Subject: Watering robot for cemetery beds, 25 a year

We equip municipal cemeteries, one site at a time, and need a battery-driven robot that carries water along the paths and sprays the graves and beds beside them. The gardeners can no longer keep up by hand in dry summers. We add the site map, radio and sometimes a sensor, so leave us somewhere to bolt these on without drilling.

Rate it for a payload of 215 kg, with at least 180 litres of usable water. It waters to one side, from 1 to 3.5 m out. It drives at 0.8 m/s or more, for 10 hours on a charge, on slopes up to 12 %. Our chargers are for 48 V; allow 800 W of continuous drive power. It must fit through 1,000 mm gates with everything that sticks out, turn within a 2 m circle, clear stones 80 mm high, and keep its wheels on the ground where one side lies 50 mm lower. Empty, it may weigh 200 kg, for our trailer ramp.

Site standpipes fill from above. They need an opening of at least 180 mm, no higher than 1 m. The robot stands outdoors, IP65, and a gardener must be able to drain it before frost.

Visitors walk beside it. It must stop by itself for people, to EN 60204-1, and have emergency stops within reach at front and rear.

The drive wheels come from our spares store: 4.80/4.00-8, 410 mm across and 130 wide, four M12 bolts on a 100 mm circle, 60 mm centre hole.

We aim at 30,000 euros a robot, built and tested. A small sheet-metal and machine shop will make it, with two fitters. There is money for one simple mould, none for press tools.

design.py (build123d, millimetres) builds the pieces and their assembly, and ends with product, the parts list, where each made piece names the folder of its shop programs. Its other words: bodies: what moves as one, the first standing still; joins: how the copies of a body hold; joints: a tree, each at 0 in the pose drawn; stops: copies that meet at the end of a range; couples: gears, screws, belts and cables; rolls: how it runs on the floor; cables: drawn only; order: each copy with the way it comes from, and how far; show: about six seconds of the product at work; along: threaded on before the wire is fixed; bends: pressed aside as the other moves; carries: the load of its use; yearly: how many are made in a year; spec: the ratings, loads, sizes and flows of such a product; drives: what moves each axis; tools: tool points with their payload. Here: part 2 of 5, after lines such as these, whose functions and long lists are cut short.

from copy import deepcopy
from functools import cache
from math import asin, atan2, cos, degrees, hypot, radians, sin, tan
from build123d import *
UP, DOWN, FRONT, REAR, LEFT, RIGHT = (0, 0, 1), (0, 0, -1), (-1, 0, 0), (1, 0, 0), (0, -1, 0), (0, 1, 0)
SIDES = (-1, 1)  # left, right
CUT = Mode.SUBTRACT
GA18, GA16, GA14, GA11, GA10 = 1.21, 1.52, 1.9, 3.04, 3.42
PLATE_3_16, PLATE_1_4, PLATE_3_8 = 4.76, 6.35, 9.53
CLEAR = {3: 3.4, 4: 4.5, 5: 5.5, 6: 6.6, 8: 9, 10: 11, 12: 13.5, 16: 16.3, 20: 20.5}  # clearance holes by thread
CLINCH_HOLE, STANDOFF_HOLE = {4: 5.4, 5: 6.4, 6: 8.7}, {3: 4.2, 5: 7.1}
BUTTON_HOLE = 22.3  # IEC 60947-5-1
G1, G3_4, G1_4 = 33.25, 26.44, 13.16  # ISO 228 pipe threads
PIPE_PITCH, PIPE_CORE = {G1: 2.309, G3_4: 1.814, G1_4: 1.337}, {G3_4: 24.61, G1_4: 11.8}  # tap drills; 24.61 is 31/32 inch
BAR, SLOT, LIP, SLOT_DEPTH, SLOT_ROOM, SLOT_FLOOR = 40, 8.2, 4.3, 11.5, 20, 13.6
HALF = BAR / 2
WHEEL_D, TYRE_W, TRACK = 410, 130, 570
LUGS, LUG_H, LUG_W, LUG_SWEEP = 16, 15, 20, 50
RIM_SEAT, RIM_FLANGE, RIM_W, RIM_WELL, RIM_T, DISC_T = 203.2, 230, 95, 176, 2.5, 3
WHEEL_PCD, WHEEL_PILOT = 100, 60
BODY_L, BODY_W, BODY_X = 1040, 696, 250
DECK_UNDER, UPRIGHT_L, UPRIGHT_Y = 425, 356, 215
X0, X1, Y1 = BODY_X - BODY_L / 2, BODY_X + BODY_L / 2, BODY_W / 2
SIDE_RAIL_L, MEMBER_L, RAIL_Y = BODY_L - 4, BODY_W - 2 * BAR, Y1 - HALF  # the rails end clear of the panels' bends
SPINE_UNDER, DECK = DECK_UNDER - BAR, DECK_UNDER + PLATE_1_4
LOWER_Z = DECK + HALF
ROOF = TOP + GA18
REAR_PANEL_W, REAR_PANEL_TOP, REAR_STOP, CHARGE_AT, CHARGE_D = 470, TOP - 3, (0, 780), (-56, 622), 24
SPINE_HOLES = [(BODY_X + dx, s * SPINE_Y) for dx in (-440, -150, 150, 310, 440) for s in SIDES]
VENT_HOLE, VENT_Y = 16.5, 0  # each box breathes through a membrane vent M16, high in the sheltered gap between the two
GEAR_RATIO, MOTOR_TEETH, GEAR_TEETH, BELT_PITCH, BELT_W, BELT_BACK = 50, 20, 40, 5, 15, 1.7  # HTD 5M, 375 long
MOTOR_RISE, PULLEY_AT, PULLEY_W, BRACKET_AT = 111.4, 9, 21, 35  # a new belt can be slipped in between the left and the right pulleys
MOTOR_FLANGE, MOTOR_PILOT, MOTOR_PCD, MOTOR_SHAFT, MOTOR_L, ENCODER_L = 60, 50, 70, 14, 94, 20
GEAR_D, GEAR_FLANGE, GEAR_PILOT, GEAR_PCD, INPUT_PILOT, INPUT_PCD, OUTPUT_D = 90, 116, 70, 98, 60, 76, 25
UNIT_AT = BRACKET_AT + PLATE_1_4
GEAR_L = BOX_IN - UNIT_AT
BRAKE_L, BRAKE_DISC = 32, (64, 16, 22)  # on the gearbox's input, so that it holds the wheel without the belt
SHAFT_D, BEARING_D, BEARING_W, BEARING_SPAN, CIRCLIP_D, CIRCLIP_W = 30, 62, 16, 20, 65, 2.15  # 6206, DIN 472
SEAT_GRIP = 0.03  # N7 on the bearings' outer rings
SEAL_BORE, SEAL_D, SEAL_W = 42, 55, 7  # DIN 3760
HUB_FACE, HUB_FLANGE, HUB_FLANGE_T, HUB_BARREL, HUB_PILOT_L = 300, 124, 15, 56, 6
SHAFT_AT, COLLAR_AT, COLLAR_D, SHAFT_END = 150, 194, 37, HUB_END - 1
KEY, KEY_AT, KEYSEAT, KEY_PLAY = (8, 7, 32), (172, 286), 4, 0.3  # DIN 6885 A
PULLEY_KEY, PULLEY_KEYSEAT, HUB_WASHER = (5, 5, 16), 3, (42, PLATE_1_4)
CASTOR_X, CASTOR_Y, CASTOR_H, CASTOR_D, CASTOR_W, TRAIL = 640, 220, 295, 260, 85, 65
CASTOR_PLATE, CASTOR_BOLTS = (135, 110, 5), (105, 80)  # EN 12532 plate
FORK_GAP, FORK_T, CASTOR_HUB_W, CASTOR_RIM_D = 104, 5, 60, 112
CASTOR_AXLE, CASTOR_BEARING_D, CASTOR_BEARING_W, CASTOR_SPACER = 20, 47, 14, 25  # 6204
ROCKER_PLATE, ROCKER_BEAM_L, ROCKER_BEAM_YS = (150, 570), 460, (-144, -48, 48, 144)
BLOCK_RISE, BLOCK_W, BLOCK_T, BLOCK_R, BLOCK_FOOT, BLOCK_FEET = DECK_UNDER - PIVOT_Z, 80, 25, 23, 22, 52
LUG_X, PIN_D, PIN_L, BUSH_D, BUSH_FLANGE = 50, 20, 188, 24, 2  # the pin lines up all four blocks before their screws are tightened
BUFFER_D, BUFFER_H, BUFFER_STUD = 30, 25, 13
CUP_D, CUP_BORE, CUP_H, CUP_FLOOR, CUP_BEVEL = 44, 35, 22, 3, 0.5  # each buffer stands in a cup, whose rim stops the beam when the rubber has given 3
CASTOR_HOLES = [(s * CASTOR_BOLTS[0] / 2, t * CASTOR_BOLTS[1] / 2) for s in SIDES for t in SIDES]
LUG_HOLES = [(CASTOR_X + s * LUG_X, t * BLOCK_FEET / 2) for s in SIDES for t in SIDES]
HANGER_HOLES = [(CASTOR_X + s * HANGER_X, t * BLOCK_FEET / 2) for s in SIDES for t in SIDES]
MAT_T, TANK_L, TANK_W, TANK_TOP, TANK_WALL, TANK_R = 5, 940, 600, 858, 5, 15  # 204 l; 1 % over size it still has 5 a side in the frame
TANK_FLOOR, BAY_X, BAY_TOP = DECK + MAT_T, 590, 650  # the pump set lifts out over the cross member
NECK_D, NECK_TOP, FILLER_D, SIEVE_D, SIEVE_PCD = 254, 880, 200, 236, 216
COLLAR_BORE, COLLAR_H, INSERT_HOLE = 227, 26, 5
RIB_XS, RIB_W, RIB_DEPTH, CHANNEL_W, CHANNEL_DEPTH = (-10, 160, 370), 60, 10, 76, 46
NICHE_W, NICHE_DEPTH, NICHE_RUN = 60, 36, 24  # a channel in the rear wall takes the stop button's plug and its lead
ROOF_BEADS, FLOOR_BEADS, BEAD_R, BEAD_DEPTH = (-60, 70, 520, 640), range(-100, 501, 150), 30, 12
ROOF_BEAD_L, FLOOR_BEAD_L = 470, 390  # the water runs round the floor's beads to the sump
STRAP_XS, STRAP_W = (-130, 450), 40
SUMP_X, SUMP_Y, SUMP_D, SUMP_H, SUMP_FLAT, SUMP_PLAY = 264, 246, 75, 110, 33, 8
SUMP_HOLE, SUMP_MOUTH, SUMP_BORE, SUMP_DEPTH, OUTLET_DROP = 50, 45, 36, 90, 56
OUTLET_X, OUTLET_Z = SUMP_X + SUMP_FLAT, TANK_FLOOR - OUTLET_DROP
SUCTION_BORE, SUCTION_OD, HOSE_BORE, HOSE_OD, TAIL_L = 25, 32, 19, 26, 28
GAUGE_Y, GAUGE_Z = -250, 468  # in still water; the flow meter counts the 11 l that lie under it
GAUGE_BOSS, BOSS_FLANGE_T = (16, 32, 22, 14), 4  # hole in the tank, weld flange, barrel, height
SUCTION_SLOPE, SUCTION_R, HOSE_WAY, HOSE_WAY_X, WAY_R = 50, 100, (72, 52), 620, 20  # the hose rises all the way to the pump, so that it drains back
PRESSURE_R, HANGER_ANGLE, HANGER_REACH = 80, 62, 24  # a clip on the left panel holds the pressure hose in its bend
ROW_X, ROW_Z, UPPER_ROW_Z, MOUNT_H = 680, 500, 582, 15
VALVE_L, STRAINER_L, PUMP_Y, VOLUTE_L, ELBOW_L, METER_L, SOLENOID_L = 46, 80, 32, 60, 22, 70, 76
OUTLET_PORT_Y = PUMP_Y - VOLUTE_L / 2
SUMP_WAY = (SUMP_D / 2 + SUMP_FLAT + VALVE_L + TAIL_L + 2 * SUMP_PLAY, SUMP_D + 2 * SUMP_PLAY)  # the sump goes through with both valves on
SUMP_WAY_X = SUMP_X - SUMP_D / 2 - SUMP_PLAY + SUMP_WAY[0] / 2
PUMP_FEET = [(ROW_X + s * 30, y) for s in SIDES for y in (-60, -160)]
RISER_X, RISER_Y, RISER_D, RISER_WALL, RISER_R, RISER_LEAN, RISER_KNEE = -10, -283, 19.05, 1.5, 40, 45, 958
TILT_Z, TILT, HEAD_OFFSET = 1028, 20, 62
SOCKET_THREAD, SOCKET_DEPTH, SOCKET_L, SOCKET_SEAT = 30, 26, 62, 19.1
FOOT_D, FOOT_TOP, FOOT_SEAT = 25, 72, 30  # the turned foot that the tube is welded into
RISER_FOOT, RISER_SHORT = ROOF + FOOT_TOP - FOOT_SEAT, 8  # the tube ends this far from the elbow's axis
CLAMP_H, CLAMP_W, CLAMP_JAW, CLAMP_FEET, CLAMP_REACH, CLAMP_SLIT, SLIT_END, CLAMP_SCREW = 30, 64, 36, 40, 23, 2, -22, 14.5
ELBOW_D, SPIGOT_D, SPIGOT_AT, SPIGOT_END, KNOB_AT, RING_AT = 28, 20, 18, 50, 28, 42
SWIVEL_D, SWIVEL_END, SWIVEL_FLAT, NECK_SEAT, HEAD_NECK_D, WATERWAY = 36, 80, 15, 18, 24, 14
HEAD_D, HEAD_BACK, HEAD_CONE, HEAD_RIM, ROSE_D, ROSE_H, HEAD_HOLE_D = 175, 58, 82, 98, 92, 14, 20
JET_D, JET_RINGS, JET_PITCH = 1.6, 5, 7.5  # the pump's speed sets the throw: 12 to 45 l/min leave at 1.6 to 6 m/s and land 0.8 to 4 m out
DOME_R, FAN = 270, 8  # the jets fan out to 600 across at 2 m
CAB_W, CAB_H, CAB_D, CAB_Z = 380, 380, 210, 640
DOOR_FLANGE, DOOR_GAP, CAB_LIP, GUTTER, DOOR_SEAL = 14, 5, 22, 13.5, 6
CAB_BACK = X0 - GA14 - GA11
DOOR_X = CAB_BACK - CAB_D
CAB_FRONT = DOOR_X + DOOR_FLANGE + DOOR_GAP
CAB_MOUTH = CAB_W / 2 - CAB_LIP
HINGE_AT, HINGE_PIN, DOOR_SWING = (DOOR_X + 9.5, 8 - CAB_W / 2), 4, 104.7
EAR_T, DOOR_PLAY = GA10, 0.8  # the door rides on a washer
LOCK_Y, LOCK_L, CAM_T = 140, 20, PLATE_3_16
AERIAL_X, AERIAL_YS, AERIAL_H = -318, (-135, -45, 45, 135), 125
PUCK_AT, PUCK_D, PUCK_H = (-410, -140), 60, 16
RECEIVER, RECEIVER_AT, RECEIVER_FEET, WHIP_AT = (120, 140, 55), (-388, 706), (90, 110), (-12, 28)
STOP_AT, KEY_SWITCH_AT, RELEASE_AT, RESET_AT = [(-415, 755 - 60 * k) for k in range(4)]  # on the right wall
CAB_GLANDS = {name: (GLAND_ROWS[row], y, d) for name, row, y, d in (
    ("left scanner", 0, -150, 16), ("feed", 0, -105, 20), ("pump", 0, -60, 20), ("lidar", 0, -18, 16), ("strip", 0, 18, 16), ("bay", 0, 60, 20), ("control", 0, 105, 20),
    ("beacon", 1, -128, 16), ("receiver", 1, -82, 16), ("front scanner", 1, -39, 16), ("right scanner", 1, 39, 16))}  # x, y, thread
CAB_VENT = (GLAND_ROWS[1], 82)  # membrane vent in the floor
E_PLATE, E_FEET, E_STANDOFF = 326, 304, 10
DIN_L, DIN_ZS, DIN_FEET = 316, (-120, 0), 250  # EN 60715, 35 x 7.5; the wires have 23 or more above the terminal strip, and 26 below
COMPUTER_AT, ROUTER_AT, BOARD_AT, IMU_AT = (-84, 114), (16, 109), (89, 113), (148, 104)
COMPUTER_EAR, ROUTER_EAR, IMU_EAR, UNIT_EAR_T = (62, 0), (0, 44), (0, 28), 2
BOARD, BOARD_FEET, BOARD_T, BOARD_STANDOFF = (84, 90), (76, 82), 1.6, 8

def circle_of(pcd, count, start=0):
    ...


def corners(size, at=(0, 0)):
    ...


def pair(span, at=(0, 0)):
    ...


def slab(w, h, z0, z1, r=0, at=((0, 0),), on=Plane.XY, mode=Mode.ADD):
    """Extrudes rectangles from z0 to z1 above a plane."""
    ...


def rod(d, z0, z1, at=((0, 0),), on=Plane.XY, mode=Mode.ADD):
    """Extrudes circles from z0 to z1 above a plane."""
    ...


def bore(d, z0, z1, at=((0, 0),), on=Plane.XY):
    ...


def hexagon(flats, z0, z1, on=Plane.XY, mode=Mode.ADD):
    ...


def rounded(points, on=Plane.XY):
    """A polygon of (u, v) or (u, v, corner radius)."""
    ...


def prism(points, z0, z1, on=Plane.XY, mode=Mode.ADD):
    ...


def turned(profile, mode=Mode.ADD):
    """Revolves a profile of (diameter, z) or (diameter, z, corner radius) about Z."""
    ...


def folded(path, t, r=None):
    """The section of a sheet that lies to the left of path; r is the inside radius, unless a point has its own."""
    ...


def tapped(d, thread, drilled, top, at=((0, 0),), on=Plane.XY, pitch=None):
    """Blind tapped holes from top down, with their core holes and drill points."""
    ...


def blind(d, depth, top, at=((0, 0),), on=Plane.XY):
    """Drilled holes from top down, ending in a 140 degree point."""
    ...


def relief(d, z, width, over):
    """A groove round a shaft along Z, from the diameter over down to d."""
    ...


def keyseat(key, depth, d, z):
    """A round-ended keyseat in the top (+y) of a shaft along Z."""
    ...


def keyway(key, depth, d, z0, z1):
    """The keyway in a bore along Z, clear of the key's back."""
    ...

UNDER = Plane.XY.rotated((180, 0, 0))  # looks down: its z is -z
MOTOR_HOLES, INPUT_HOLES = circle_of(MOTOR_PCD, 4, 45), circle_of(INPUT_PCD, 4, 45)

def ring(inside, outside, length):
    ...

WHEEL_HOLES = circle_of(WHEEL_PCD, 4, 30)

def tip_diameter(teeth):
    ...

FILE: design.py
def make_belt():
    """The belt's back; its teeth are left out"""
    with BuildPart() as belt:
        for grow, mode in ((BELT_BACK, Mode.ADD), (0, CUT)):
            big, small = tip_diameter(GEAR_TEETH) / 2 + grow, tip_diameter(MOTOR_TEETH) / 2 + grow
            lean = asin((big - small) / MOTOR_RISE)
            low, high = (big * cos(lean), big * sin(lean)), (small * cos(lean), MOTOR_RISE + small * sin(lean))
            with BuildSketch():
                with BuildLine():
                    ThreePointArc((-low[0], low[1]), (0, -big), low)
                    Line(low, high)
                    ThreePointArc(high, (0, MOTOR_RISE + small), (-high[0], high[1]))
                    Line((-high[0], high[1]), (-low[0], low[1]))
                make_face()
            extrude(amount=BELT_W, mode=mode)
    return belt.part


def parallel_key(key):
    """Lies along Z, its floor at y = 0."""
    with BuildPart() as part:
        with BuildSketch(Plane.XZ):
            SlotOverall(key[2], key[0], rotation=90)
        extrude(amount=-key[1])
    return part.part


PULLEY_MIDDLE, STUB_END = PULLEY_AT + PULLEY_W / 2 - UNIT_AT, PULLEY_AT - UNIT_AT  # from the flanges of motor and gearbox


def make_motor_stator():
    with BuildPart() as stator:
        slab(MOTOR_FLANGE, MOTOR_FLANGE, 0, 12, 5)
        slab(MOTOR_FLANGE, MOTOR_FLANGE, 12, MOTOR_L, 14)
        rod(MOTOR_PILOT, -3, 0)
        slab(10, 22, MOTOR_L - 30, MOTOR_L - 8, 2, [(MOTOR_FLANGE / 2 + 4, 0)])  # power socket
        bore(MOTOR_SHAFT + 0.1, -3, MOTOR_L)
        bore(33, 16, MOTOR_L - 16)
        bore(5, 0, 12, MOTOR_HOLES)
    return stator.part


def make_motor_rotor():
    with BuildPart() as rotor:
        rod(MOTOR_SHAFT, STUB_END, MOTOR_L + ENCODER_L - 5)
        rod(32, 16.1, MOTOR_L - 16.1)
        keyseat(PULLEY_KEY, PULLEY_KEYSEAT, MOTOR_SHAFT, PULLEY_MIDDLE)
    return rotor.part


def make_motor_encoder():
    with BuildPart() as encoder:
        turned([(0, 0), (54, 0), (54, ENCODER_L, 3), (0, ENCODER_L)])
        slab(14, 14, 3, 15, 2, [(MOTOR_FLANGE / 2 + 2, 0)])  # socket
        bore(MOTOR_SHAFT + 1, 0, ENCODER_L - 4)
    return encoder.part


OUTPUT_L, OUTPUT_OD = 56, 48


def make_gearbox_brake():
    with BuildPart() as brake:
        turned([(0, -3), (INPUT_PILOT, -3), (INPUT_PILOT, 0), (GEAR_D, 0), (GEAR_D, BRAKE_L), (0, BRAKE_L)])
        slab(16, 14, 9, 23, 2, [(0, GEAR_D / 2 + 5)])  # socket of coil and speed sensor
        bore(MOTOR_SHAFT + 0.1, -3, BRAKE_L)
        bore(BRAKE_DISC[0] + 2, BRAKE_DISC[1] - 0.1, BRAKE_DISC[2] + 0.1)
        bore(6, 0, 14, INPUT_HOLES)
    return brake.part


def make_gearbox_case():
    with BuildPart() as case:
        turned([(0, BRAKE_L), (GEAR_D, BRAKE_L), (GEAR_D, GEAR_L - 16), (GEAR_FLANGE, GEAR_L - 16), (GEAR_FLANGE, GEAR_L),
                (GEAR_PILOT - 0.03, GEAR_L), (GEAR_PILOT - 0.03, GEAR_L + 3), (0, GEAR_L + 3)])
        bore(MOTOR_SHAFT + 0.1, BRAKE_L, GEAR_L)
        bore(OUTPUT_OD + 0.1, GEAR_L - OUTPUT_L - 0.1, GEAR_L + 3)
        bore(OUTPUT_OD + 16.2, GEAR_L - OUTPUT_L - 0.1, GEAR_L - OUTPUT_L + 10.1)
        bore(8, GEAR_L - 16, GEAR_L, circle_of(GEAR_PCD, 6))
    return case.part


def make_gearbox_input():
    with BuildPart() as sun:
        rod(MOTOR_SHAFT, STUB_END, GEAR_L - OUTPUT_L - 0.5)
        rod(*BRAKE_DISC)
        keyseat(PULLEY_KEY, PULLEY_KEYSEAT, MOTOR_SHAFT, PULLEY_MIDDLE)
    return sun.part


def make_gearbox_output():
    with BuildPart() as carrier:
        rod(OUTPUT_OD, GEAR_L - OUTPUT_L, GEAR_L + 2)
        rod(OUTPUT_OD + 16, GEAR_L - OUTPUT_L, GEAR_L - OUTPUT_L + 10)
        bore(OUTPUT_D, SHAFT_AT - UNIT_AT - 2, GEAR_L + 2)
        keyway(KEY, KEYSEAT, OUTPUT_D, SHAFT_AT - UNIT_AT - 2, GEAR_L + 2)
    return carrier.part


def plain_ring(inside, outside, width):
    with BuildPart() as part:
        rod(outside, 0, width)
        bore(inside, 0, width)
    return part.part


def make_circlip():
    with BuildPart() as clip:
        rod(CIRCLIP_D, 0, 2)
        bore(BEARING_D - 6, 0, 2)
        slab(12, CIRCLIP_D, 0, 2, at=[(0, CIRCLIP_D / 2)], mode=CUT)
    return clip.part


def make_shaft_seal():
    with BuildPart() as seal:
        turned([(SEAL_D, 0), (SEAL_D, SEAL_W), (SEAL_BORE + 1, SEAL_W), (SEAL_BORE - 0.4, 2), (SEAL_BORE + 3, 1), (SEAL_BORE + 4, 5), (SEAL_D - 3, 5), (SEAL_D - 3, 0)])
    return seal.part


# ---------------------------------------------------------------- wheels (about their middle, Z outward)

DISC_AT = HUB_FACE - TRACK / 2


def make_tyre():
    side, crown, bead = TYRE_W / 2, WHEEL_D - 2 * LUG_H, RIM_W / 2
    skin = [(RIM_SEAT, bead), (RIM_FLANGE - 2, bead, 6), (276, side, 44), (crown, side - 6, 20)]
    room = [(RIM_SEAT - 2, bead - 10), (RIM_FLANGE + 2, bead - 8), (278, side - 7, 36), (crown - 14, side - 13, 14)]
    with BuildPart() as lug:
        turned([(310, 0), (WHEEL_D, 0), (WHEEL_D, 16), (WHEEL_D - 10, side - 5), (WHEEL_D - 22, side), (336, side), (310, side - 8)])
        prism([(-LUG_W / 2, 1), (LUG_W / 2, 1), (LUG_SWEEP + LUG_W / 2, side + 1), (LUG_SWEEP - LUG_W / 2, side + 1)], 0, WHEEL_D, Plane.XZ, Mode.INTERSECT)
    lugs = [lug.part, mirror(lug.part, Plane.XY)]
    with BuildPart() as tyre:
        turned(skin + [(p[0], -p[1], *p[2:]) for p in skin[::-1]])
        add([deepcopy(lugs[k % 2]).rotate(Axis.Z, 180 * k / LUGS) for k in range(2 * LUGS)])
        turned(room + [(p[0], -p[1], *p[2:]) for p in room[::-1]], CUT)
    return tyre.part


def make_rim():
    half = [(RIM_WELL / 2, 22), (RIM_SEAT / 2, 31), (RIM_SEAT / 2, RIM_W / 2), (RIM_FLANGE / 2 - 1, RIM_W / 2), (RIM_FLANGE / 2 + 1, RIM_W / 2 + 8)]
    with BuildPart() as rim:
        revolve(rounded(folded([(r, -z) for r, z in half[::-1]] + half, RIM_T, 2), Plane.XZ), Axis.Z)
        disc = [(WHEEL_PILOT / 2, DISC_AT), (HUB_FLANGE / 2 + 6, DISC_AT), (RIM_WELL / 2 - RIM_T + 0.2, DISC_AT - 14)]
        revolve(rounded(folded(disc, DISC_T, 6), Plane.XZ), Axis.Z)
        bore(CLEAR[12], DISC_AT, DISC_AT + DISC_T, WHEEL_HOLES)
        rod(8, 0, 30, on=Plane((-66, 66, 27.5), z_dir=(1, -1, 2.4)))  # valve
    return rim.part


# ---------------------------------------------------------------- rocker and castors

def make_rocker_plate():
    with BuildPart() as plate:
        slab(*ROCKER_PLATE, 0, PLATE_3_8, 12)
        bore(CLEAR[10], 0, PLATE_3_8, [(u, s * CASTOR_Y + v) for s in SIDES for u, v in CASTOR_HOLES])
        bore(CLEAR[8], 0, PLATE_3_8, [(x - CASTOR_X, y) for x, y in LUG_HOLES] + [(0, y) for y in ROCKER_BEAM_YS])
    return plate.part


BLOCK_TAP = (8, 18, 23)
BLOCK_OUTLINE = [(-BLOCK_W / 2, -BLOCK_RISE), (BLOCK_W / 2, -BLOCK_RISE), (BLOCK_W / 2, BLOCK_FOOT - BLOCK_RISE, 10), (BLOCK_R - 3, BLOCK_R, 15),
                 (3 - BLOCK_R, BLOCK_R, 15), (-BLOCK_W / 2, BLOCK_FOOT - BLOCK_RISE, 10)]


def pivot_block(hole):
    """About the pin, which lies along Z; its foot looks to -y."""
    with BuildPart() as block:
        prism(BLOCK_OUTLINE, -BLOCK_T / 2, BLOCK_T / 2)
        bore(hole, -BLOCK_T / 2, BLOCK_T / 2)
        chamfer([e for e in block.edges().filter_by(GeomType.CIRCLE) if e.is_closed], 0.4)
        tapped(*BLOCK_TAP, BLOCK_RISE, pair(BLOCK_FEET), Plane.XZ)
    return block.part


def make_rocker_lug():
    return pivot_block(BUSH_D)


def make_rocker_hanger():
    with BuildPart() as hanger:
        add(pivot_block(PIN_D))
        bore(6, -BLOCK_R, 0, on=Plane.XZ)  # set screw
    return hanger.part


PIN_END = [(PIN_D - 2.03, PIN_L / 2), (PIN_D - 0.03, PIN_L / 2 - 1)]


def make_rocker_pin():
    with BuildPart() as pin:
        half = [(0, PIN_L / 2)] + PIN_END
        turned(half + [(d, -z) for d, z in half[::-1]])
    return pin.part


def make_rocker_bush():
    with BuildPart() as bush:
        turned([(PIN_D + 0.04, 0), (BUSH_D + 6, 0), (BUSH_D + 6, BUSH_FLANGE), (PIN_D + 0.04, BUSH_FLANGE)])
        rod(BUSH_D + 0.04, 2 - BLOCK_T, 0)
        bore(PIN_D + 0.04, -BLOCK_T, 0)
    return bush.part


def make_buffer():
    with BuildPart() as buffer:
        rod(BUFFER_D, 0, BUFFER_H)
        rod(8, -BUFFER_STUD, 0)
    return buffer.part


CUP_RIM = [(CUP_BORE, CUP_H + CUP_BEVEL), (CUP_D, CUP_H)]  # bevelled to the beam's slant


def make_rocker_stop():
    with BuildPart() as cup:
        turned(CUP_RIM + [(CUP_D, 0), (0, 0), (0, CUP_FLOOR), (CUP_BORE, CUP_FLOOR)])
        bore(CLEAR[8], 0, CUP_FLOOR)
    return cup.part


CROWN_TOP, CROWN_T, KINGPIN = CASTOR_H - 22, 8, 24
FORK_RIB, FORK_RIB_W, FORK_RIB_H = ((-12, 234), (-48, 160)), 16, 3  # pressed into each leg
SHOULDER_NOTCHES, SIDEWALL_RIB = 48, 190


def make_castor_plate():
    with BuildPart() as plate:
        slab(*CASTOR_PLATE[:2], CASTOR_H - CASTOR_PLATE[2], CASTOR_H, 10)
        bore(CLEAR[10], CROWN_TOP, CASTOR_H, CASTOR_HOLES)
        rod(92, CROWN_TOP, CASTOR_H - CASTOR_PLATE[2])
        rod(100, CROWN_TOP + 1, CROWN_TOP + 10)  # the swivel's sealing ring
        rod(KINGPIN, CROWN_TOP - CROWN_T - 1, CROWN_TOP)
        rod(60, CROWN_TOP - CROWN_T - 5, CROWN_TOP - CROWN_T - 0.1)
    return plate.part


def make_castor_fork():
    axle, wide = CASTOR_D / 2, FORK_GAP / 2 + FORK_T
    with BuildPart() as fork:
        prism([(-46, CROWN_TOP), (-TRAIL - 26, axle - 22, 18), (-TRAIL + 22, axle - 22, 18), (-12, axle + 75, 70), (46, CROWN_TOP - 30, 20), (46, CROWN_TOP)], -wide, wide, Plane.XZ)
        prism([(-wide, 0), (wide, 0), (wide, CROWN_TOP - 22, 14), (36, CROWN_TOP), (-36, CROWN_TOP), (-wide, CROWN_TOP - 22, 14)], -150, 100, Plane.YZ, Mode.INTERSECT)
        inner = FORK_GAP / 2
        prism([(-inner, 0), (inner, 0), (inner, CROWN_TOP - 26, 10), (35, CROWN_TOP - CROWN_T), (-35, CROWN_TOP - CROWN_T), (-inner, CROWN_TOP - 26, 10)], -150, 100, Plane.YZ, CUT)
        for s in SIDES:
            with BuildSketch(Plane.XZ.offset(s * wide)):
                SlotArc(Edge.make_line(*FORK_RIB), FORK_RIB_W)
            extrude(amount=FORK_RIB_H, dir=(0, -s, 0))
            fillet(fork.edges().group_by(Axis.Y)[0 if s > 0 else -1], FORK_RIB_H - 0.5)
        bore(KINGPIN + 0.1, CROWN_TOP - CROWN_T, CROWN_TOP)
        bore(10.5, -wide, wide, [(-TRAIL, axle)], Plane.XZ)
    return fork.part


def make_castor_rim():
    w, seat = CASTOR_HUB_W / 2, CASTOR_HUB_W / 2 - CASTOR_BEARING_W
    half = [(40, seat), (CASTOR_BEARING_D - SEAT_GRIP, seat), (CASTOR_BEARING_D - SEAT_GRIP, w), (54, w), (54, 6), (CASTOR_RIM_D - 22, 6), (CASTOR_RIM_D - 14, w + 3), (CASTOR_RIM_D, w + 3),
            (CASTOR_RIM_D, w), (CASTOR_RIM_D - 10, w)]
    with BuildPart() as rim:
        turned(half + [(d, -z) for d, z in half[::-1]])
    return rim.part


def make_castor_tyre():
    w, side = CASTOR_HUB_W / 2, CASTOR_W / 2
    skin = [(CASTOR_RIM_D - 10, w), (CASTOR_RIM_D + 2, w), (160, side, 40), (CASTOR_D, side, 30)]
    room = [(CASTOR_RIM_D - 10, w - 7), (CASTOR_RIM_D + 4, w - 7), (162, side - 6, 30), (CASTOR_D - 22, side - 6, 24)]
    with BuildPart() as tyre:
        turned(skin + [(p[0], -p[1], *p[2:]) for p in skin[::-1]])
        turned(room + [(p[0], -p[1], *p[2:]) for p in room[::-1]], CUT)
        for s in SIDES:
            turned([(CASTOR_D - 8, s * 7), (CASTOR_D + 2, s * 7), (CASTOR_D + 2, s * 11), (CASTOR_D - 8, s * 11)], CUT)
            turned([(SIDEWALL_RIB + u, s * (side + v)) for u, v in ((-4, -1), (4, -1), (2, 1), (-2, 1))])
        with BuildPart(mode=Mode.PRIVATE) as notch:
            for s in SIDES:
                prism([(CASTOR_D / 2 - 4, s * 16), (CASTOR_D / 2 + 2, s * 16), (CASTOR_D / 2 + 2, s * side), (CASTOR_D / 2 - 20, s * side), (CASTOR_D / 2 - 9, s * 30)], -3, 3, Plane.XZ)
        with PolarLocations(0, SHOULDER_NOTCHES):
            add(notch.part, mode=CUT)
    return tyre.part


CASTOR_SHOULDER = CASTOR_HUB_W / 2 - CASTOR_BEARING_W
CASTOR_AXLE_END = [(CASTOR_AXLE - 1.02, FORK_GAP / 2), (CASTOR_AXLE - 0.02, FORK_GAP / 2 - 0.5), (CASTOR_AXLE - 0.02, CASTOR_SHOULDER), (CASTOR_SPACER, CASTOR_SHOULDER)]
CASTOR_AXLE_TAP, CASTOR_SPACER_RING = (10, 19, 24), (CASTOR_AXLE + 0.2, CASTOR_SPACER, (FORK_GAP - CASTOR_HUB_W) / 2)


def make_castor_axle():
    with BuildPart() as axle:
        half = [(0, FORK_GAP / 2)] + CASTOR_AXLE_END
        turned(half + [(d, -z) for d, z in half[::-1]])
        for end in (Plane.XY, UNDER):
            tapped(*CASTOR_AXLE_TAP, FORK_GAP / 2, on=end)
    return axle.part


def make_castor_spacer():
    return ring(*CASTOR_SPACER_RING)


# ---------------------------------------------------------------- tank and water path

def channel(w, depth, run, inset):
    """The corners of a channel in the tank's wall: along the wall, into the tank, and radius."""
    shift = inset * tan(atan2(depth, run) / 2)
    side = [(-w / 2 - run - shift, 0, 24 - inset), (-w / 2 - shift, depth, 24 + inset)]
    return side + [(-u, v, r) for u, v, r in side[::-1]]


def tank_body(inset=0):
    """The tank's outside, or with inset its room: a box with a step over the pump bay, ribs and beads, channels for hose and plug, and the filler neck."""
    x0, x1, y, z0, z1 = BODY_X - TANK_L / 2 + inset, BODY_X + TANK_L / 2 - inset, TANK_W / 2 - inset, TANK_FLOOR + inset, TANK_TOP - inset
    walls = {s: [] for s in SIDES}
    for s in SIDES:
        for x in RIB_XS:
            sizes = (CHANNEL_W, CHANNEL_DEPTH, 30) if s < 0 and x == RISER_X else (RIB_W, RIB_DEPTH, 22)
            walls[s] += [(x + u, s * (y - v), r) for u, v, r in channel(*sizes, inset)]
    niche = [(x1 - v, REAR_STOP[0] + u, r) for u, v, r in channel(NICHE_W, NICHE_DEPTH, NICHE_RUN, inset)]
    with BuildPart() as body:
        prism([(x0, -y)] + walls[-1] + [(x1, -y)] + niche + [(x1, y)] + walls[1][::-1] + [(x0, y)], z0, z1)
        prism([(BAY_X - inset, 0), (x1 + 1, 0), (x1 + 1, BAY_TOP + inset), (BAY_X - inset, BAY_TOP + inset, 20 + inset)], -TANK_W, TANK_W, Plane.XZ, CUT)
        fillet(sharp_edges(body.part), TANK_R - inset)
        rod(NECK_D - 2 * inset, z1, NECK_TOP - inset, [(BODY_X, 0)])
        fillet(body.edges(Select.LAST).filter_by(GeomType.CIRCLE).sort_by(Axis.Z)[0], 8 + inset)
        fillet(body.edges().sort_by(Axis.Z)[-1], 9 - inset)
        rise, r = BEAD_R - BEAD_DEPTH, BEAD_R + inset
        for x, z, length in [(x, TANK_TOP + rise, ROOF_BEAD_L) for x in ROOF_BEADS] + [(x, TANK_FLOOR - rise, FLOOR_BEAD_L) for x in FLOOR_BEADS]:
            end = length / 2 + inset
            revolve(rounded([(x, -end), (x + r, -end, r - 1), (x + r, end, r - 1), (x, end)], Plane.XY.offset(z)), Axis((x, 0, z), RIGHT), mode=CUT)
    return body.part


def sharp_edges(part):
    """The edges along which two faces meet at an angle."""
    normals = {}
    for face in part.faces():
        for edge in face.edges():
            normals.setdefault(edge, []).append(face.normal_at(edge @ 0.5))
    return [edge for edge, (a, b) in normals.items() if a.dot(b) < 0.9]


SIEVE_HOLES = circle_of(SIEVE_PCD, 4, 45)


def make_tank():
    with BuildPart() as tank:
        add(tank_body())
        add(tank_body(TANK_WALL), mode=CUT)
        bore(FILLER_D, TANK_TOP, NECK_TOP, [(BODY_X, 0)])
        bore(INSERT_HOLE, NECK_TOP - TANK_WALL, NECK_TOP, [(BODY_X + u, v) for u, v in SIEVE_HOLES])
        bore(SUMP_HOLE, TANK_FLOOR, TANK_FLOOR + TANK_WALL, [(SUMP_X, SUMP_Y)])
        bore(GAUGE_BOSS[0], BAY_X - TANK_WALL, BAY_X, [(GAUGE_Y, GAUGE_Z)], Plane.YZ)
    return tank.part


def make_tank_mat():
    x0, x1 = BODY_X - TANK_L / 2, BAY_X - 4
    with BuildPart() as mat:
        slab(x1 - x0, TANK_W - 8, 0, MAT_T, 10, [((x0 + x1) / 2, 0)])
        bore(18, 0, MAT_T, [p for p in SPINE_HOLES + HANGER_HOLES if p[0] < x1])
        slab(SUMP_WAY[0], 2 * SUMP_WAY[1], 0, MAT_T, WAY_R, [(SUMP_WAY_X, SUMP_Y + SUMP_WAY[1] / 2)], mode=CUT)
    return mat.part


def make_tank_strap():
    """Webbing between two anchor plates; its ratchet takes up the tank's scatter."""
    y, foot = TANK_W / 2, LOWER_Z + HALF
    with BuildPart() as strap:
        prism(folded([(4 - Y1, foot), (-y, foot), (-y, TANK_TOP, TANK_R), (y, TANK_TOP, TANK_R), (y, foot), (Y1 - 4, foot)], GA18), -STRAP_W / 2, STRAP_W / 2, Plane.YZ)
        slab(STRAP_W + 8, 110, -y - 24, -y, 6, [(0, BAY_TOP)], Plane.XZ)  # ratchet
        bore(CLEAR[8], foot, foot + GA18, [(0, s * RAIL_Y) for s in SIDES])
    return strap.part


def make_filler_sieve():
    with BuildPart() as sieve:
        with BuildSketch():
            Circle(SIEVE_D / 2)
            with Locations(*SIEVE_HOLES):
                Circle(CLEAR[4] / 2, mode=CUT)
            for k in range(-8, 9):
                length = round(((FILLER_D / 2 - 6) ** 2 - (11 * k) ** 2) ** 0.5) - 4
                with Locations(*pair(length + 6, (0, 11 * k))):
                    SlotOverall(length, 7, mode=CUT)
        extrude(amount=GA18)
    return sieve.part


def make_filler_collar():
    """Dams the filling jet, so that it runs through the sieve and not over the cover."""
    return plain_ring(COLLAR_BORE, COLLAR_BORE + 2 * GA18, COLLAR_H)


BARB, BARB_AT, TAIL_GRIP = 1.5, 21, 0.4  # over the hose's bore


def hose_tail(bore_d, z, way=1):
    """The barbed end for a hose, from its tip back to a shoulder at z."""
    steps = [(bore_d - BARB, TAIL_L), (bore_d + BARB, BARB_AT + 1), (bore_d + BARB, BARB_AT), (bore_d + TAIL_GRIP, BARB_AT), (bore_d + TAIL_GRIP, 0)]
    return [(d, z + way * h) for d, h in steps]


VALVE_BORE, GAUGE_TAP = 19, 12


def boss_sides(hole, flange, barrel, high):
    """A fitting that is spin-welded to the tank by the face of its flange, and centred by a pilot: each side from its end to the flange."""
    return ([(barrel - 2, high), (barrel, high - 1), (barrel, BOSS_FLANGE_T + 2), (barrel + 4, BOSS_FLANGE_T), (flange, BOSS_FLANGE_T), (flange, 0)],
            [(hole - 1.2, -TANK_WALL), (hole - 0.2, 0.5 - TANK_WALL), (hole - 0.2, 0), (flange, 0)])


def tank_boss(sizes):
    outside, pilot = boss_sides(*sizes)
    turned([(0, sizes[3])] + outside + pilot[-2::-1] + [(0, -TANK_WALL)])


SUMP_SIDE = [(SUMP_HOLE - 1.2, -TANK_WALL), (SUMP_HOLE - 0.2, 0.5 - TANK_WALL), (SUMP_HOLE - 0.2, 0), (SUMP_D, 0), (SUMP_D, SUMP_H - 3), (SUMP_D - 6, SUMP_H)]
SUMP_FUNNEL = [(SUMP_MOUTH, -TANK_WALL), (SUMP_BORE, 10)]


def make_sump():
    """z = 0 is the face that is hot-plate welded to the tank; its pilot ends flush with the floor's inside. The outlet looks to +x."""
    with BuildPart() as sump:
        turned(SUMP_SIDE + [(0, SUMP_H), (0, SUMP_DEPTH), (SUMP_BORE, SUMP_DEPTH)] + SUMP_FUNNEL[::-1])
        slab(SUMP_D, SUMP_D, 0, SUMP_H, at=[(SUMP_FLAT + SUMP_D / 2, 0)], mode=CUT)
        bore(G3_4, 0, SUMP_FLAT, [(0, OUTLET_DROP)], Plane.YZ)
        bore(G3_4, SUMP_DEPTH, SUMP_H)
    return sump.part


def make_gauge_boss():
    top = GAUGE_BOSS[3]
    with BuildPart() as boss:
        tank_boss(GAUGE_BOSS)
        bore(PIPE_CORE[G1_4], -TANK_WALL, top)
        bore(G1_4, top - GAUGE_TAP, top)
    return boss.part


def hose(path, inside, outside):
    with BuildPart() as part:
        with BuildSketch(Plane(path @ 0, z_dir=path % 0)):
            Circle(outside / 2)
            Circle(inside / 2, mode=CUT)
        sweep(path=path)
    return part.part


SOLENOID_Y = OUTLET_PORT_Y - ELBOW_L - METER_L
SUCTION_START, SUCTION_END = (OUTLET_X + VALVE_L, SUMP_Y, OUTLET_Z), (ROW_X, PUMP_Y + STRAINER_L, ROW_Z)
PRESSURE_START, PRESSURE_END = (ROW_X, SOLENOID_Y - SOLENOID_L, UPPER_ROW_Z), (RISER_X, RISER_Y, ROOF - SOCKET_L + TAIL_L)


def make_suction_hose():
    with BuildLine() as path:
        FilletPolyline(SUCTION_START, (ROW_X - (ROW_Z - OUTLET_Z) / tan(radians(SUCTION_SLOPE)), SUMP_Y, OUTLET_Z), (ROW_X, SUMP_Y, ROW_Z), SUCTION_END, radius=SUCTION_R)
    return hose(path.wire(), SUCTION_BORE, SUCTION_OD)


def make_pressure_hose():
    with BuildLine() as path:
        FilletPolyline(PRESSURE_START, (ROW_X, -RAIL_Y, UPPER_ROW_Z), (RISER_X, -RAIL_Y, UPPER_ROW_Z), (RISER_X, -RAIL_Y, 700), (RISER_X, RISER_Y, 770), PRESSURE_END, radius=PRESSURE_R)
    return hose(path.wire(), HOSE_BORE, HOSE_OD)


def hose_clip(d):
    with BuildPart() as clip:
        rod(d + 1.4, -4.5, 4.5)
        slab(20, 9, -5, 5, 2, [(0, d / 2 + 4.5)])
        bore(d - 0.4, -5, 5)
    return clip.part


HANGER_NUT = 6.5

def make_hose_hanger():
    """z = 0 lies on the panel; the hose runs along Y."""
    hose_at = [(HANGER_REACH, HALF)]
    with BuildPart() as hanger:
        slab(HANGER_REACH + 9, 12, 0, HANGER_NUT, 2, [((HANGER_REACH - 9) / 2, 0)])
        rod(HOSE_OD + 5, -6, 6, hose_at, Plane.XZ)
        bore(HOSE_OD - 0.4, -6, 6, hose_at, Plane.XZ)
        bore(6, 0, HANGER_NUT)
    return hanger.part


def make_blind_grommet():
    with BuildPart() as plug:
        turned([(0, 0), (3, 0), (3, -GA14 - 1.5), (CLEAR[6] - 0.6, -GA14 - 1.5), (CLEAR[6] + 0.8, -GA14), (CLEAR[6], -GA14), (CLEAR[6], 0), (12, 0), (11, 1.5), (0, 1.5)])
    return plug.part


FITTING_THREAD = 13


def fitting(d, length, flats, bore_d, tail=None):
    """A hexagon body along Z, with a male thread below z = 0, and at its top a female thread, or a tail for a hose of that bore."""
    hexagon(flats, 0, length)
    rod(d, -FITTING_THREAD, 0)
    if tail:
        turned([(0, length + TAIL_L)] + hose_tail(tail, length) + [(0, length)])
    else:
        bore(d, length - FITTING_THREAD - 1, length)
    bore(bore_d, -FITTING_THREAD, length + TAIL_L)


def butterfly_valve(handle, tail=None):
    """A ball valve; handle is its butterfly's size across and along the flow."""
    middle = [(0, VALVE_L / 2)]
    rod(40, 10, VALVE_L - 10)
    rod(14, -34, 0, middle, Plane.XZ)
    slab(*handle, -42, -32, 6, middle, Plane.XZ)
    fitting(G3_4, VALVE_L, 32, VALVE_BORE, tail)


def make_ball_valve():
    with BuildPart() as valve:
        butterfly_valve((16, 44), SUCTION_BORE)  # open
    return valve.part


def make_drain_valve():
    with BuildPart() as valve:
        butterfly_valve((44, 16))
        rod(VALVE_BORE + 2, VALVE_L / 2 - 8, VALVE_L / 2 + 8)  # its ball, shut
    return valve.part


def make_strainer():
    middle = [(0, STRAINER_L / 2)]
    with BuildPart() as strainer:
        rod(50, -72, 0, middle, Plane.YZ)  # bowl
        rod(14, -80, -72, [(-14, STRAINER_L / 2)], Plane.YZ)  # frost drain plug
        fitting(G1, STRAINER_L, 41, 20, SUCTION_BORE)
        bore(42, -68, 0, middle, Plane.YZ)
    return strainer.part


def make_level_sensor():
    with BuildPart() as sensor:
        rod(G1_4, -11, 0)
        hexagon(22, 0, 8)
        rod(21, 8, 36)
        rod(12, 0, 20, [(0, 27)], Plane.XZ)  # socket
    return sensor.part


PUMP_DROP, PUMP_PORT, PUMP_L = ROW_Z - DECK - MOUNT_H, 60, 222
PUMP_HOLES = [(x - ROW_X, PUMP_Y - y) for x, y in PUMP_FEET]


def make_pump():
    """Its suction port is at the origin; Z runs along the motor, Y up."""
    middle = [(0, VOLUTE_L / 2)]
    with BuildPart() as pump:
        turned([(0, 0), (46, 0), (46, 14), (98, 14, 8), (98, VOLUTE_L), (86, VOLUTE_L), (86, PUMP_L, 8), (0, PUMP_L)])
        rod(38, -PUMP_PORT, 0, middle, Plane.XZ)
        slab(84, 14, 78, 206, at=[(0, 7 - PUMP_DROP)])
        slab(24, 30, 170, 210, 3, [(-50, 0)])  # socket
        rod(12, 6, 16, [(0, -37)])  # winged frost plug at the bottom of the volute
        slab(20, 4, -4, 6, 1, [(0, -37)])
        bore(G1, 0, FITTING_THREAD + 1)
        bore(24, 0, 20)
        bore(84, 19, 42)
        bore(G3_4, -PUMP_PORT, FITTING_THREAD + 1 - PUMP_PORT, middle, Plane.XZ)
        bore(19, -PUMP_PORT, 0, middle, Plane.XZ)
        bore(6, PUMP_DROP - 11, PUMP_DROP, PUMP_HOLES, Plane.XZ)
    return pump.part


def make_pump_mount():
    with BuildPart() as mount:
        rod(20, 0, MOUNT_H)
        rod(6, MOUNT_H, MOUNT_H + 10)
        bore(6, 0, 7)
    return mount.part


ELBOW_RISE = UPPER_ROW_Z - ROW_Z - PUMP_PORT


def make_pump_elbow():
    middle = [(0, ELBOW_RISE)]
    with BuildPart() as elbow:
        rod(G3_4, -FITTING_THREAD, 0)
        turned([(0, 0), (33, 0), (33, ELBOW_RISE + 17, 10), (0, ELBOW_RISE + 17)])
        rod(32, 0, ELBOW_L, middle, Plane.XZ)
        bore(G3_4, ELBOW_L - FITTING_THREAD - 1, ELBOW_L, middle, Plane.XZ)
        bore(18, 0, ELBOW_L, middle, Plane.XZ)
        bore(19, -FITTING_THREAD, ELBOW_RISE + 9.5)
    return elbow.part


def make_flow_meter():
    with BuildPart() as meter:
        slab(24, 26, 20, 50, 3, [(-24, 0)])
        fitting(G3_4, METER_L, 32, 18)
    return meter.part


def make_solenoid_valve():
    with BuildPart() as valve:
        slab(40, 40, 16, SOLENOID_L - 16, 6)
        rod(16, -26, 0, [(0, SOLENOID_L / 2)], Plane.YZ)
        slab(34, 32, -64, -24, 5, [(0, SOLENOID_L / 2)], Plane.YZ)  # coil
        fitting(G3_4, SOLENOID_L, 32, WATERWAY, HOSE_BORE)
    return valve.part


# z = 0 is the top of the cover
SOCKET_FLANGE, SOCKET_THREAD_AT, RING_GROOVE_W = 5, -17.5, 2.65
SOCKET_TAIL_SIDE = hose_tail(HOSE_BORE, TAIL_L - SOCKET_L, -1) + [(27, TAIL_L - SOCKET_L), (27, SOCKET_THREAD_AT), (SOCKET_THREAD, SOCKET_THREAD_AT + 1.5),
                                                                 (SOCKET_THREAD, 0), (38, 0), (38, SOCKET_FLANGE)]
SOCKET_BORE = [(SOCKET_SEAT + 2, SOCKET_FLANGE), (SOCKET_SEAT, SOCKET_FLANGE - 2), (SOCKET_SEAT, -SOCKET_DEPTH), (WATERWAY, -SOCKET_DEPTH)]
SOCKET_GROOVE, SOCKET_RELIEF = (22.3, -10), (27.7, -2.5, 2.5)  # for an O-ring 19 x 2; DIN 76


def make_riser_socket():
    with BuildPart() as socket:
        turned(SOCKET_TAIL_SIDE + SOCKET_BORE + [(WATERWAY, -SOCKET_L)])
        bore(SOCKET_GROOVE[0], SOCKET_GROOVE[1], SOCKET_GROOVE[1] + RING_GROOVE_W)
        relief(*SOCKET_RELIEF, SOCKET_THREAD)
    return socket.part


# ---------------------------------------------------------------- riser and shower head

CLAMP_BACK, CLAMP_BORE, CLAMP_LEAD = -RAIL_Y - RISER_Y, FOOT_D, 0.5
CLAMP_HALF = [(CLAMP_W / 2, CLAMP_BACK - 17, 5), (CLAMP_W / 2, CLAMP_BACK + 14, 5), (CLAMP_JAW / 2, CLAMP_BACK + 30, 12), (CLAMP_JAW / 2, CLAMP_REACH, 3)]
CLAMP_OUTLINE = CLAMP_HALF + [(-x, y, r) for x, y, r in CLAMP_HALF[::-1]]


def make_riser_clamp():
    """About the riser's axis; the lever draws the slit shut."""
    with BuildPart() as clamp:
        prism(CLAMP_OUTLINE, 0, CLAMP_H)
        bore(CLAMP_BORE, 0, CLAMP_H)
        chamfer(clamp.edges(Select.LAST).filter_by(GeomType.CIRCLE).sort_by(Axis.Z)[-1], CLAMP_LEAD)
        bore(CLEAR[8], 0, CLAMP_H, pair(CLAMP_FEET, (0, CLAMP_BACK)))
        slab(CLAMP_SLIT, CLAMP_REACH - SLIT_END, 0, CLAMP_H, at=[(0, (CLAMP_REACH + SLIT_END) / 2)], mode=CUT)
        bore(CLEAR[6], -CLAMP_JAW / 2, 0, [(CLAMP_SCREW, CLAMP_H / 2)], Plane.YZ)
        bore(6, 0, CLAMP_JAW / 2, [(CLAMP_SCREW, CLAMP_H / 2)], Plane.YZ)
    return clamp.part


def make_clamp_lever():
    with BuildPart() as lever:
        turned([(0, -35), (6, -35), (6, 0), (12, 0), (12, 5), (15, 5), (14, 28, 3), (0, 28)])
        prism([(0, 14), (0, 27), (-43, 42, 2), (-45, 35, 2)], -4.5, 4.5, Plane.XZ)
    return lever.part


# z = 0 is the top of the cover
TUBE_SEAT, FOOT_END, FOOT_FIT, FOOT_SPIGOT = RISER_D + 0.25, 2 - SOCKET_DEPTH, FOOT_D - 0.03, SOCKET_SEAT - 0.1
FOOT_SIDE = [(FOOT_SPIGOT - 1.6, FOOT_END), (FOOT_SPIGOT, FOOT_END + 3), (FOOT_SPIGOT, SOCKET_FLANGE), (FOOT_FIT - 1, SOCKET_FLANGE), (FOOT_FIT, SOCKET_FLANGE + 0.5)]
FOOT_TOP_SIDE = [(FOOT_D - 1, FOOT_TOP), (FOOT_D - 1, FOOT_TOP - 6), (FOOT_FIT, FOOT_TOP - 6.5)]  # relieved beside the weld
FOOT_GROOVE = (22.4, BAR + CLAMP_H / 2 - 4, 8)  # the lever's screw lies in it, so that the water can't lift a loosened riser out


def make_riser_foot():
    with BuildPart() as foot:
        turned([(0, FOOT_END)] + FOOT_SIDE + FOOT_TOP_SIDE[::-1] + [(0, FOOT_TOP)])
        relief(*FOOT_GROOVE, FOOT_D)
        bore(WATERWAY, FOOT_END, FOOT_TOP)
        bore(TUBE_SEAT, FOOT_TOP - FOOT_SEAT, FOOT_TOP)
    return foot.part


RISER_UPRIGHT = RISER_KNEE - RISER_FOOT
RISER_SLANT = (TILT_Z - RISER_KNEE) / cos(radians(RISER_LEAN)) - RISER_SHORT


def make_riser():
    lean = radians(RISER_LEAN)
    with BuildLine() as path:
        FilletPolyline((0, 0, 0), (0, 0, RISER_UPRIGHT), (0, -RISER_SLANT * sin(lean), RISER_UPRIGHT + RISER_SLANT * cos(lean)), radius=RISER_R)
    return hose(path.wire(), RISER_D - 2 * RISER_WALL, RISER_D)


# Z is the tilt axis, from the riser's plane
ELBOW_BACK, SPIGOT_PLAY = -17, 0.06
JOURNAL_D, JOURNAL_END = 23, 35  # the step lets the O-ring pass the knob's hole untouched
ELBOW_SPIGOT_SIDE = [(d - SPIGOT_PLAY, z) for d, z in ((SPIGOT_D - 1, SPIGOT_END), (SPIGOT_D, SPIGOT_END - 0.5), (SPIGOT_D, JOURNAL_END), (JOURNAL_D - 1, JOURNAL_END),
                                                       (JOURNAL_D, JOURNAL_END - 0.5), (JOURNAL_D, SPIGOT_AT))] + [(ELBOW_D, SPIGOT_AT), (ELBOW_D, ELBOW_BACK + 4)]
ELBOW_GROOVES = [(16.8, RING_AT, RING_GROOVE_W), (20, KNOB_AT - 3.5, 7)]  # O-ring 16 x 2; the knob's tip
ELBOW_WAY, ELBOW_WAY_L = 13, 56


def make_riser_elbow():
    with BuildPart() as elbow:
        turned([(0, SPIGOT_END)] + ELBOW_SPIGOT_SIDE + [(ELBOW_D - 8, ELBOW_BACK), (0, ELBOW_BACK)])
        for groove in ELBOW_GROOVES:
            relief(*groove, JOURNAL_D)
        blind(ELBOW_WAY, ELBOW_WAY_L, SPIGOT_END)
        bore(TUBE_SEAT, RISER_SHORT, ELBOW_D, on=Plane.YZ)
        bore(ELBOW_WAY - 1, 0, RISER_SHORT, on=Plane.YZ)
    return elbow.part


# With the knob loose, a dog-point screw in the groove keeps the head on, and a wave washer that presses against it keeps the aim:
# 160 N give 0.85 N m of friction, and the head's weight 0.6
WAVE_WASHER, DOG_D, DOG_L, KEEPER_L = (JOURNAL_D + 0.3, ELBOW_D, 0.8), 4, 1.5, 8
KEEPER_AT = ELBOW_GROOVES[1][1] + ELBOW_GROOVES[1][2] - DOG_D / 2
SWIVEL_AT = SPIGOT_AT + WAVE_WASHER[2]
SWIVEL_BORE = [(JOURNAL_D + 1, SWIVEL_AT), (JOURNAL_D, SWIVEL_AT + 0.5), (JOURNAL_D, JOURNAL_END + 1), (SPIGOT_D, JOURNAL_END + 5), (SPIGOT_D, SPIGOT_END + 1),
               (WATERWAY, SPIGOT_END + 1)]
SWIVEL_WAY_L, SWIVEL_FLAT_W, NECK_SEAT_L = 52, 26, 9


def make_head_swivel():
    """The neck is silver-soldered in from +x; the knob screws in from -x, the keeper from +y."""
    with BuildPart() as swivel:
        turned([(SWIVEL_D - 2, SWIVEL_AT), (SWIVEL_D, SWIVEL_AT + 1), (SWIVEL_D, SWIVEL_END - 3), (SWIVEL_D - 6, SWIVEL_END), (0, SWIVEL_END), (0, SPIGOT_END + 1)] + SWIVEL_BORE[::-1])
        blind(WATERWAY, SWIVEL_WAY_L, -SWIVEL_AT, on=UNDER)
        slab(SWIVEL_D, SWIVEL_FLAT_W, SWIVEL_FLAT, SWIVEL_D, at=[(0, HEAD_OFFSET)], on=Plane.YZ, mode=CUT)
        bore(ELBOW_WAY, 0, SWIVEL_FLAT, [(0, HEAD_OFFSET)], Plane.YZ)
        bore(NECK_SEAT, SWIVEL_FLAT - NECK_SEAT_L, SWIVEL_FLAT, [(0, HEAD_OFFSET)], Plane.YZ)
        bore(6, -SWIVEL_D, 0, [(0, KNOB_AT)], Plane.YZ)
        bore(6, -SWIVEL_D, 0, [(0, KEEPER_AT)], Plane.XZ)
    return swivel.part


def make_keeper_screw():
    with BuildPart() as keeper:
        turned([(0, -KEEPER_L), (DOG_D, -KEEPER_L), (DOG_D, DOG_L - KEEPER_L), (6, DOG_L - KEEPER_L), (6, 0), (0, 0)])
        hexagon(3, -3.5, 0, mode=CUT)
    return keeper.part


# Z is the spray's direction, from the tilt axis
NECK_AT, NECK_SPIGOT = SWIVEL_FLAT - NECK_SEAT_L + 0.5, NECK_SEAT - 0.1
NECK_SWIVEL_SIDE = [(NECK_SPIGOT - 1, NECK_AT), (NECK_SPIGOT, NECK_AT + 0.5), (NECK_SPIGOT, SWIVEL_FLAT), (HEAD_NECK_D, SWIVEL_FLAT), (HEAD_NECK_D, HEAD_BACK)]
NECK_SHELL_SIDE = [(HEAD_HOLE_D - 1.2, HEAD_BACK + 2), (HEAD_HOLE_D - 0.2, HEAD_BACK + 1.5), (HEAD_HOLE_D - 0.2, HEAD_BACK), (HEAD_NECK_D, HEAD_BACK)]


def make_head_neck():
    with BuildPart() as neck:
        turned([(0, NECK_AT)] + NECK_SWIVEL_SIDE + NECK_SHELL_SIDE[-2::-1] + [(0, HEAD_BACK + 2)])
        bore(ELBOW_WAY - 1, NECK_AT, HEAD_BACK + 2)
    return neck.part


SHELL_PATH = [(HEAD_HOLE_D / 2, HEAD_BACK), (24, HEAD_BACK), (HEAD_D / 2, HEAD_CONE), (HEAD_D / 2, HEAD_RIM)]
DOME_KNEE = 20
FACE_PATH = [(0, 0), (DOME_KNEE, 0, DOME_R), (ROSE_D / 2 - 2, (ROSE_D / 2 - 2 - DOME_KNEE) * tan(radians(FAN))), (ROSE_D / 2 + 3, ROSE_H - 3),
             (HEAD_D / 2, ROSE_H)]  # from the rose's outside backward
SHELL_R, FACE_R = 6, 4
JETS = [Plane((x, y, DOME_R - (DOME_R ** 2 - x * x - y * y) ** 0.5), z_dir=(-x, -y, DOME_R))
        for k in range(JET_RINGS + 1) for x, y in circle_of(2 * k * JET_PITCH, 6 * k or 1)]


def make_head_shell():
    with BuildPart() as shell:
        revolve(rounded(folded(SHELL_PATH, GA16, SHELL_R), Plane.XZ), Axis.Z)
    return shell.part


def make_head_face():
    with BuildPart() as face:
        revolve(rounded(folded(FACE_PATH, GA16, FACE_R), Plane.XZ), Axis.Z)
        with Locations(*JETS):
            Cylinder(JET_D / 2, 4 * GA16, mode=CUT)
    return face.part


def knob_screw(d, size, reach):
    with BuildPart() as knob:
        turned([(0, -reach), (size - 1.2, -reach), (size, 0.6 - reach), (size, 0), (13, 0), (13, 6), (d, 8), (d, 16, 2), (0, 16)])
        bore(6, 6, 16, circle_of(d + 3, 7))
    return knob.part


def o_ring(inside, cord):
    with BuildPart() as part:
        Torus((inside + cord) / 2, cord / 2)
    return part.part


# ---------------------------------------------------------------- cabinet (z = 0 is its middle)

CAB_IN = CAB_H / 2 - GA16
# The lips of shell, roof and floor meet in mitres; these and the 1.5 reliefs of the bends are welded tight like the other seams
SEAM, MITRE_IN, MITRE_OUT = 0.2, CAB_MOUTH + GA16, CAB_W / 2 - 2 * GA16
RECEIVER_HOLES = corners(RECEIVER_FEET, (RECEIVER_AT[0], RECEIVER_AT[1] - CAB_Z))


def make_cabinet_shell():
    """Back and sides, with lips and the gutter that the door's seal presses on."""
    half = [(CAB_BACK, CAB_W / 2), (CAB_FRONT, CAB_W / 2), (CAB_FRONT, CAB_MOUTH), (CAB_FRONT - GUTTER, CAB_MOUTH)]
    with BuildPart() as shell:
        prism(folded([(x, -y) for x, y in half[::-1]] + half, GA16), -CAB_IN, CAB_IN)
        mitre = [(MITRE_IN, MITRE_IN - SEAM), (MITRE_OUT, MITRE_OUT - SEAM), (MITRE_OUT, CAB_H / 2)]
        for s in SIDES:
            prism([(y, s * z) for y, z in mitre] + [(-y, s * z) for y, z in mitre[::-1]], DOOR_X, CAB_FRONT + 2 * GA16, Plane.YZ, CUT)
        bore(STANDOFF_HOLE[5], CAB_BACK - GA16, CAB_BACK, corners([E_FEET] * 2), Plane.YZ)
        bore(CLEAR[4], 0, CAB_W, RECEIVER_HOLES, Plane.XZ)
        bore(BUTTON_HOLE, -CAB_W, 0, [(x, z - CAB_Z) for x, z in (STOP_AT, KEY_SWITCH_AT, RELEASE_AT, RESET_AT)], Plane.XZ)
    return shell.part


def cabinet_end():
    """Roof or floor, the right way up for the roof."""
    top, lip_w, gutter_w = CAB_H / 2, MITRE_OUT - SEAM, CAB_MOUTH - GA16 - SEAM
    with BuildPart() as end:
        prism(folded([(CAB_BACK, top), (CAB_FRONT, top), (CAB_FRONT, CAB_MOUTH), (CAB_FRONT - GUTTER, CAB_MOUTH)], GA16), -lip_w, lip_w, Plane.XZ)
        x = CAB_FRONT + 2 * GA16
        mitre = [(gutter_w, 0), (gutter_w, MITRE_IN), (MITRE_IN - SEAM, MITRE_IN), (lip_w, MITRE_OUT), (lip_w, 0)]
        for s in SIDES:
            prism([(s * y, z) for y, z in mitre], DOOR_X, x, Plane.YZ, CUT)
        prism([(x, -CAB_W / 2), (CAB_BACK, -CAB_W / 2, 2 * GA16), (CAB_BACK, CAB_W / 2, 2 * GA16), (x, CAB_W / 2)], CAB_IN, top)
    return end.part


def make_cabinet_roof():
    with BuildPart() as roof:
        add(cabinet_end())
        bore(10.3, CAB_IN, CAB_H / 2, [(AERIAL_X, y) for y in AERIAL_YS] + [PUCK_AT])
    return roof.part


def make_cabinet_floor():
    with BuildPart() as floor:
        add(cabinet_end())
        for x, y, d in CAB_GLANDS.values():
            bore(CLEAR[d], CAB_IN, CAB_H / 2, [(x, -y)])
        bore(VENT_HOLE, CAB_IN, CAB_H / 2, [(CAB_VENT[0], -CAB_VENT[1])])
    return floor.part


def make_cabinet_hanger():
    with BuildPart() as hanger:
        slab(2 * UPRIGHT_Y + 30, 30, 0, GA11, 6)
        bore(CLEAR[8], 0, GA11, pair(2 * UPRIGHT_Y))
    return hanger.part


HINGE_SEAT = HINGE_PIN - 0.03


def make_hinge_ear():
    with BuildPart() as ear:
        slab(42, 14, 0, EAR_T, 5, [(14, 0)])
        bore(HINGE_SEAT, 0, EAR_T)
    return ear.part


DOOR_H = CAB_H - 2 * DOOR_PLAY
LOCK_D, LOCK_FLATS, LOCK_SQUARE = 22, 20, 8


def make_door():
    y, z, edge = CAB_W / 2, DOOR_H / 2, DOOR_X + DOOR_FLANGE
    with BuildPart() as door:
        prism(folded([(edge, y), (DOOR_X, y), (DOOR_X, -y), (edge, -y)], GA16), 2 * GA16 - z, z - 2 * GA16)
        prism(folded([(edge, z), (DOOR_X, z), (DOOR_X, -z), (edge, -z)], GA16), 2 * GA16 - y, y - 2 * GA16, Plane.XZ)
        bore(HINGE_PIN + 0.3, -z, z, [HINGE_AT])
        with BuildSketch(Plane.YZ.offset(DOOR_X)):
            with Locations((LOCK_Y, 0)):
                Circle(LOCK_D / 2 + 0.2)
                Rectangle(LOCK_FLATS + 0.3, 2 * LOCK_D, mode=Mode.INTERSECT)
        extrude(amount=GA16, mode=CUT)
    return door.part


def make_door_seal():
    with BuildPart() as seal:
        slab(*[2 * CAB_MOUTH + 10] * 2, 0, DOOR_SEAL, 4)
        slab(*[2 * CAB_MOUTH - 14] * 2, 0, DOOR_SEAL, 4, mode=CUT)
    return seal.part


# z = 0 is the door's outer face, +z outward
CAM_AT = DOOR_X - CAB_FRONT - GA16


def make_lock_housing():
    with BuildPart() as housing:
        rod(LOCK_D, -LOCK_L, 0)
        slab(LOCK_FLATS, 2 * LOCK_D, -LOCK_L, 0, mode=Mode.INTERSECT)
        turned([(0, 0), (28, 0), (26, 4), (0, 4)])
        bore(12.1, -LOCK_L, 4)
        bore(16.1, -4, 4)
    return housing.part


def make_lock_insert():
    with BuildPart() as insert:
        rod(12, CAM_AT, -4)
        rod(16, -4, 3.5)
        bore(13, -1, 3.5)
        rod(5, -1, 3.5)
        slab(10, 2, -1, 3.5)  # double bit
        slab(LOCK_SQUARE, LOCK_SQUARE, CAM_AT - CAM_T + 0.2, CAM_AT, 1)
        bore(5, CAM_AT - CAM_T, CAM_AT + 9)
    return insert.part


CAM_W, CAM_BACK, CAM_REACH, CAM_EDGE, CAM_RAMP = 24, 11, 40, 2, 20


def make_lock_cam():
    """Its edges are ramps that draw the door onto its seal."""
    run = (CAM_T - CAM_EDGE) / tan(radians(CAM_RAMP))
    with BuildPart() as cam:
        slab(CAM_BACK + CAM_REACH, CAM_W, 0, CAM_T, 4, [((CAM_REACH - CAM_BACK) / 2, 0)])
        for s in SIDES:
            prism([(s * CAM_W / 2, CAM_EDGE), (s * CAM_W / 2, CAM_T), (s * (CAM_W / 2 - run), CAM_T)], -CAM_BACK, CAM_REACH, Plane.YZ, CUT)
        slab(LOCK_SQUARE + 0.25, LOCK_SQUARE + 0.25, 0, CAM_T, 0.6, mode=CUT)
    return cam.part


# The electronics plate and what stands on it: x is the robot's -y, y is up, z = 0 the plate's face

def on_plate(points):
    return [(-y, z) for y, z in points]


DIN_HOLES = [p for z in DIN_ZS for p in pair(DIN_FEET, (0, z))]
UNIT_HOLES = [(y + s * u, z + s * v) for (y, z), (u, v) in ((COMPUTER_AT, COMPUTER_EAR), (ROUTER_AT, ROUTER_EAR), (IMU_AT, IMU_EAR)) for s in SIDES]
BOARD_HOLES = corners(BOARD_FEET, BOARD_AT)


def make_electronics_plate():
    with BuildPart() as plate:
        slab(E_PLATE, E_PLATE, -GA14, 0, 5)
        bore(CLEAR[5], -GA14, 0, corners([E_FEET] * 2))
        bore(CLINCH_HOLE[4], -GA14, 0, on_plate(DIN_HOLES + UNIT_HOLES))
        bore(STANDOFF_HOLE[3], -GA14, 0, on_plate(BOARD_HOLES))
    return plate.part


DIN_W, DIN_H, DIN_T = 35, 7.5, 1
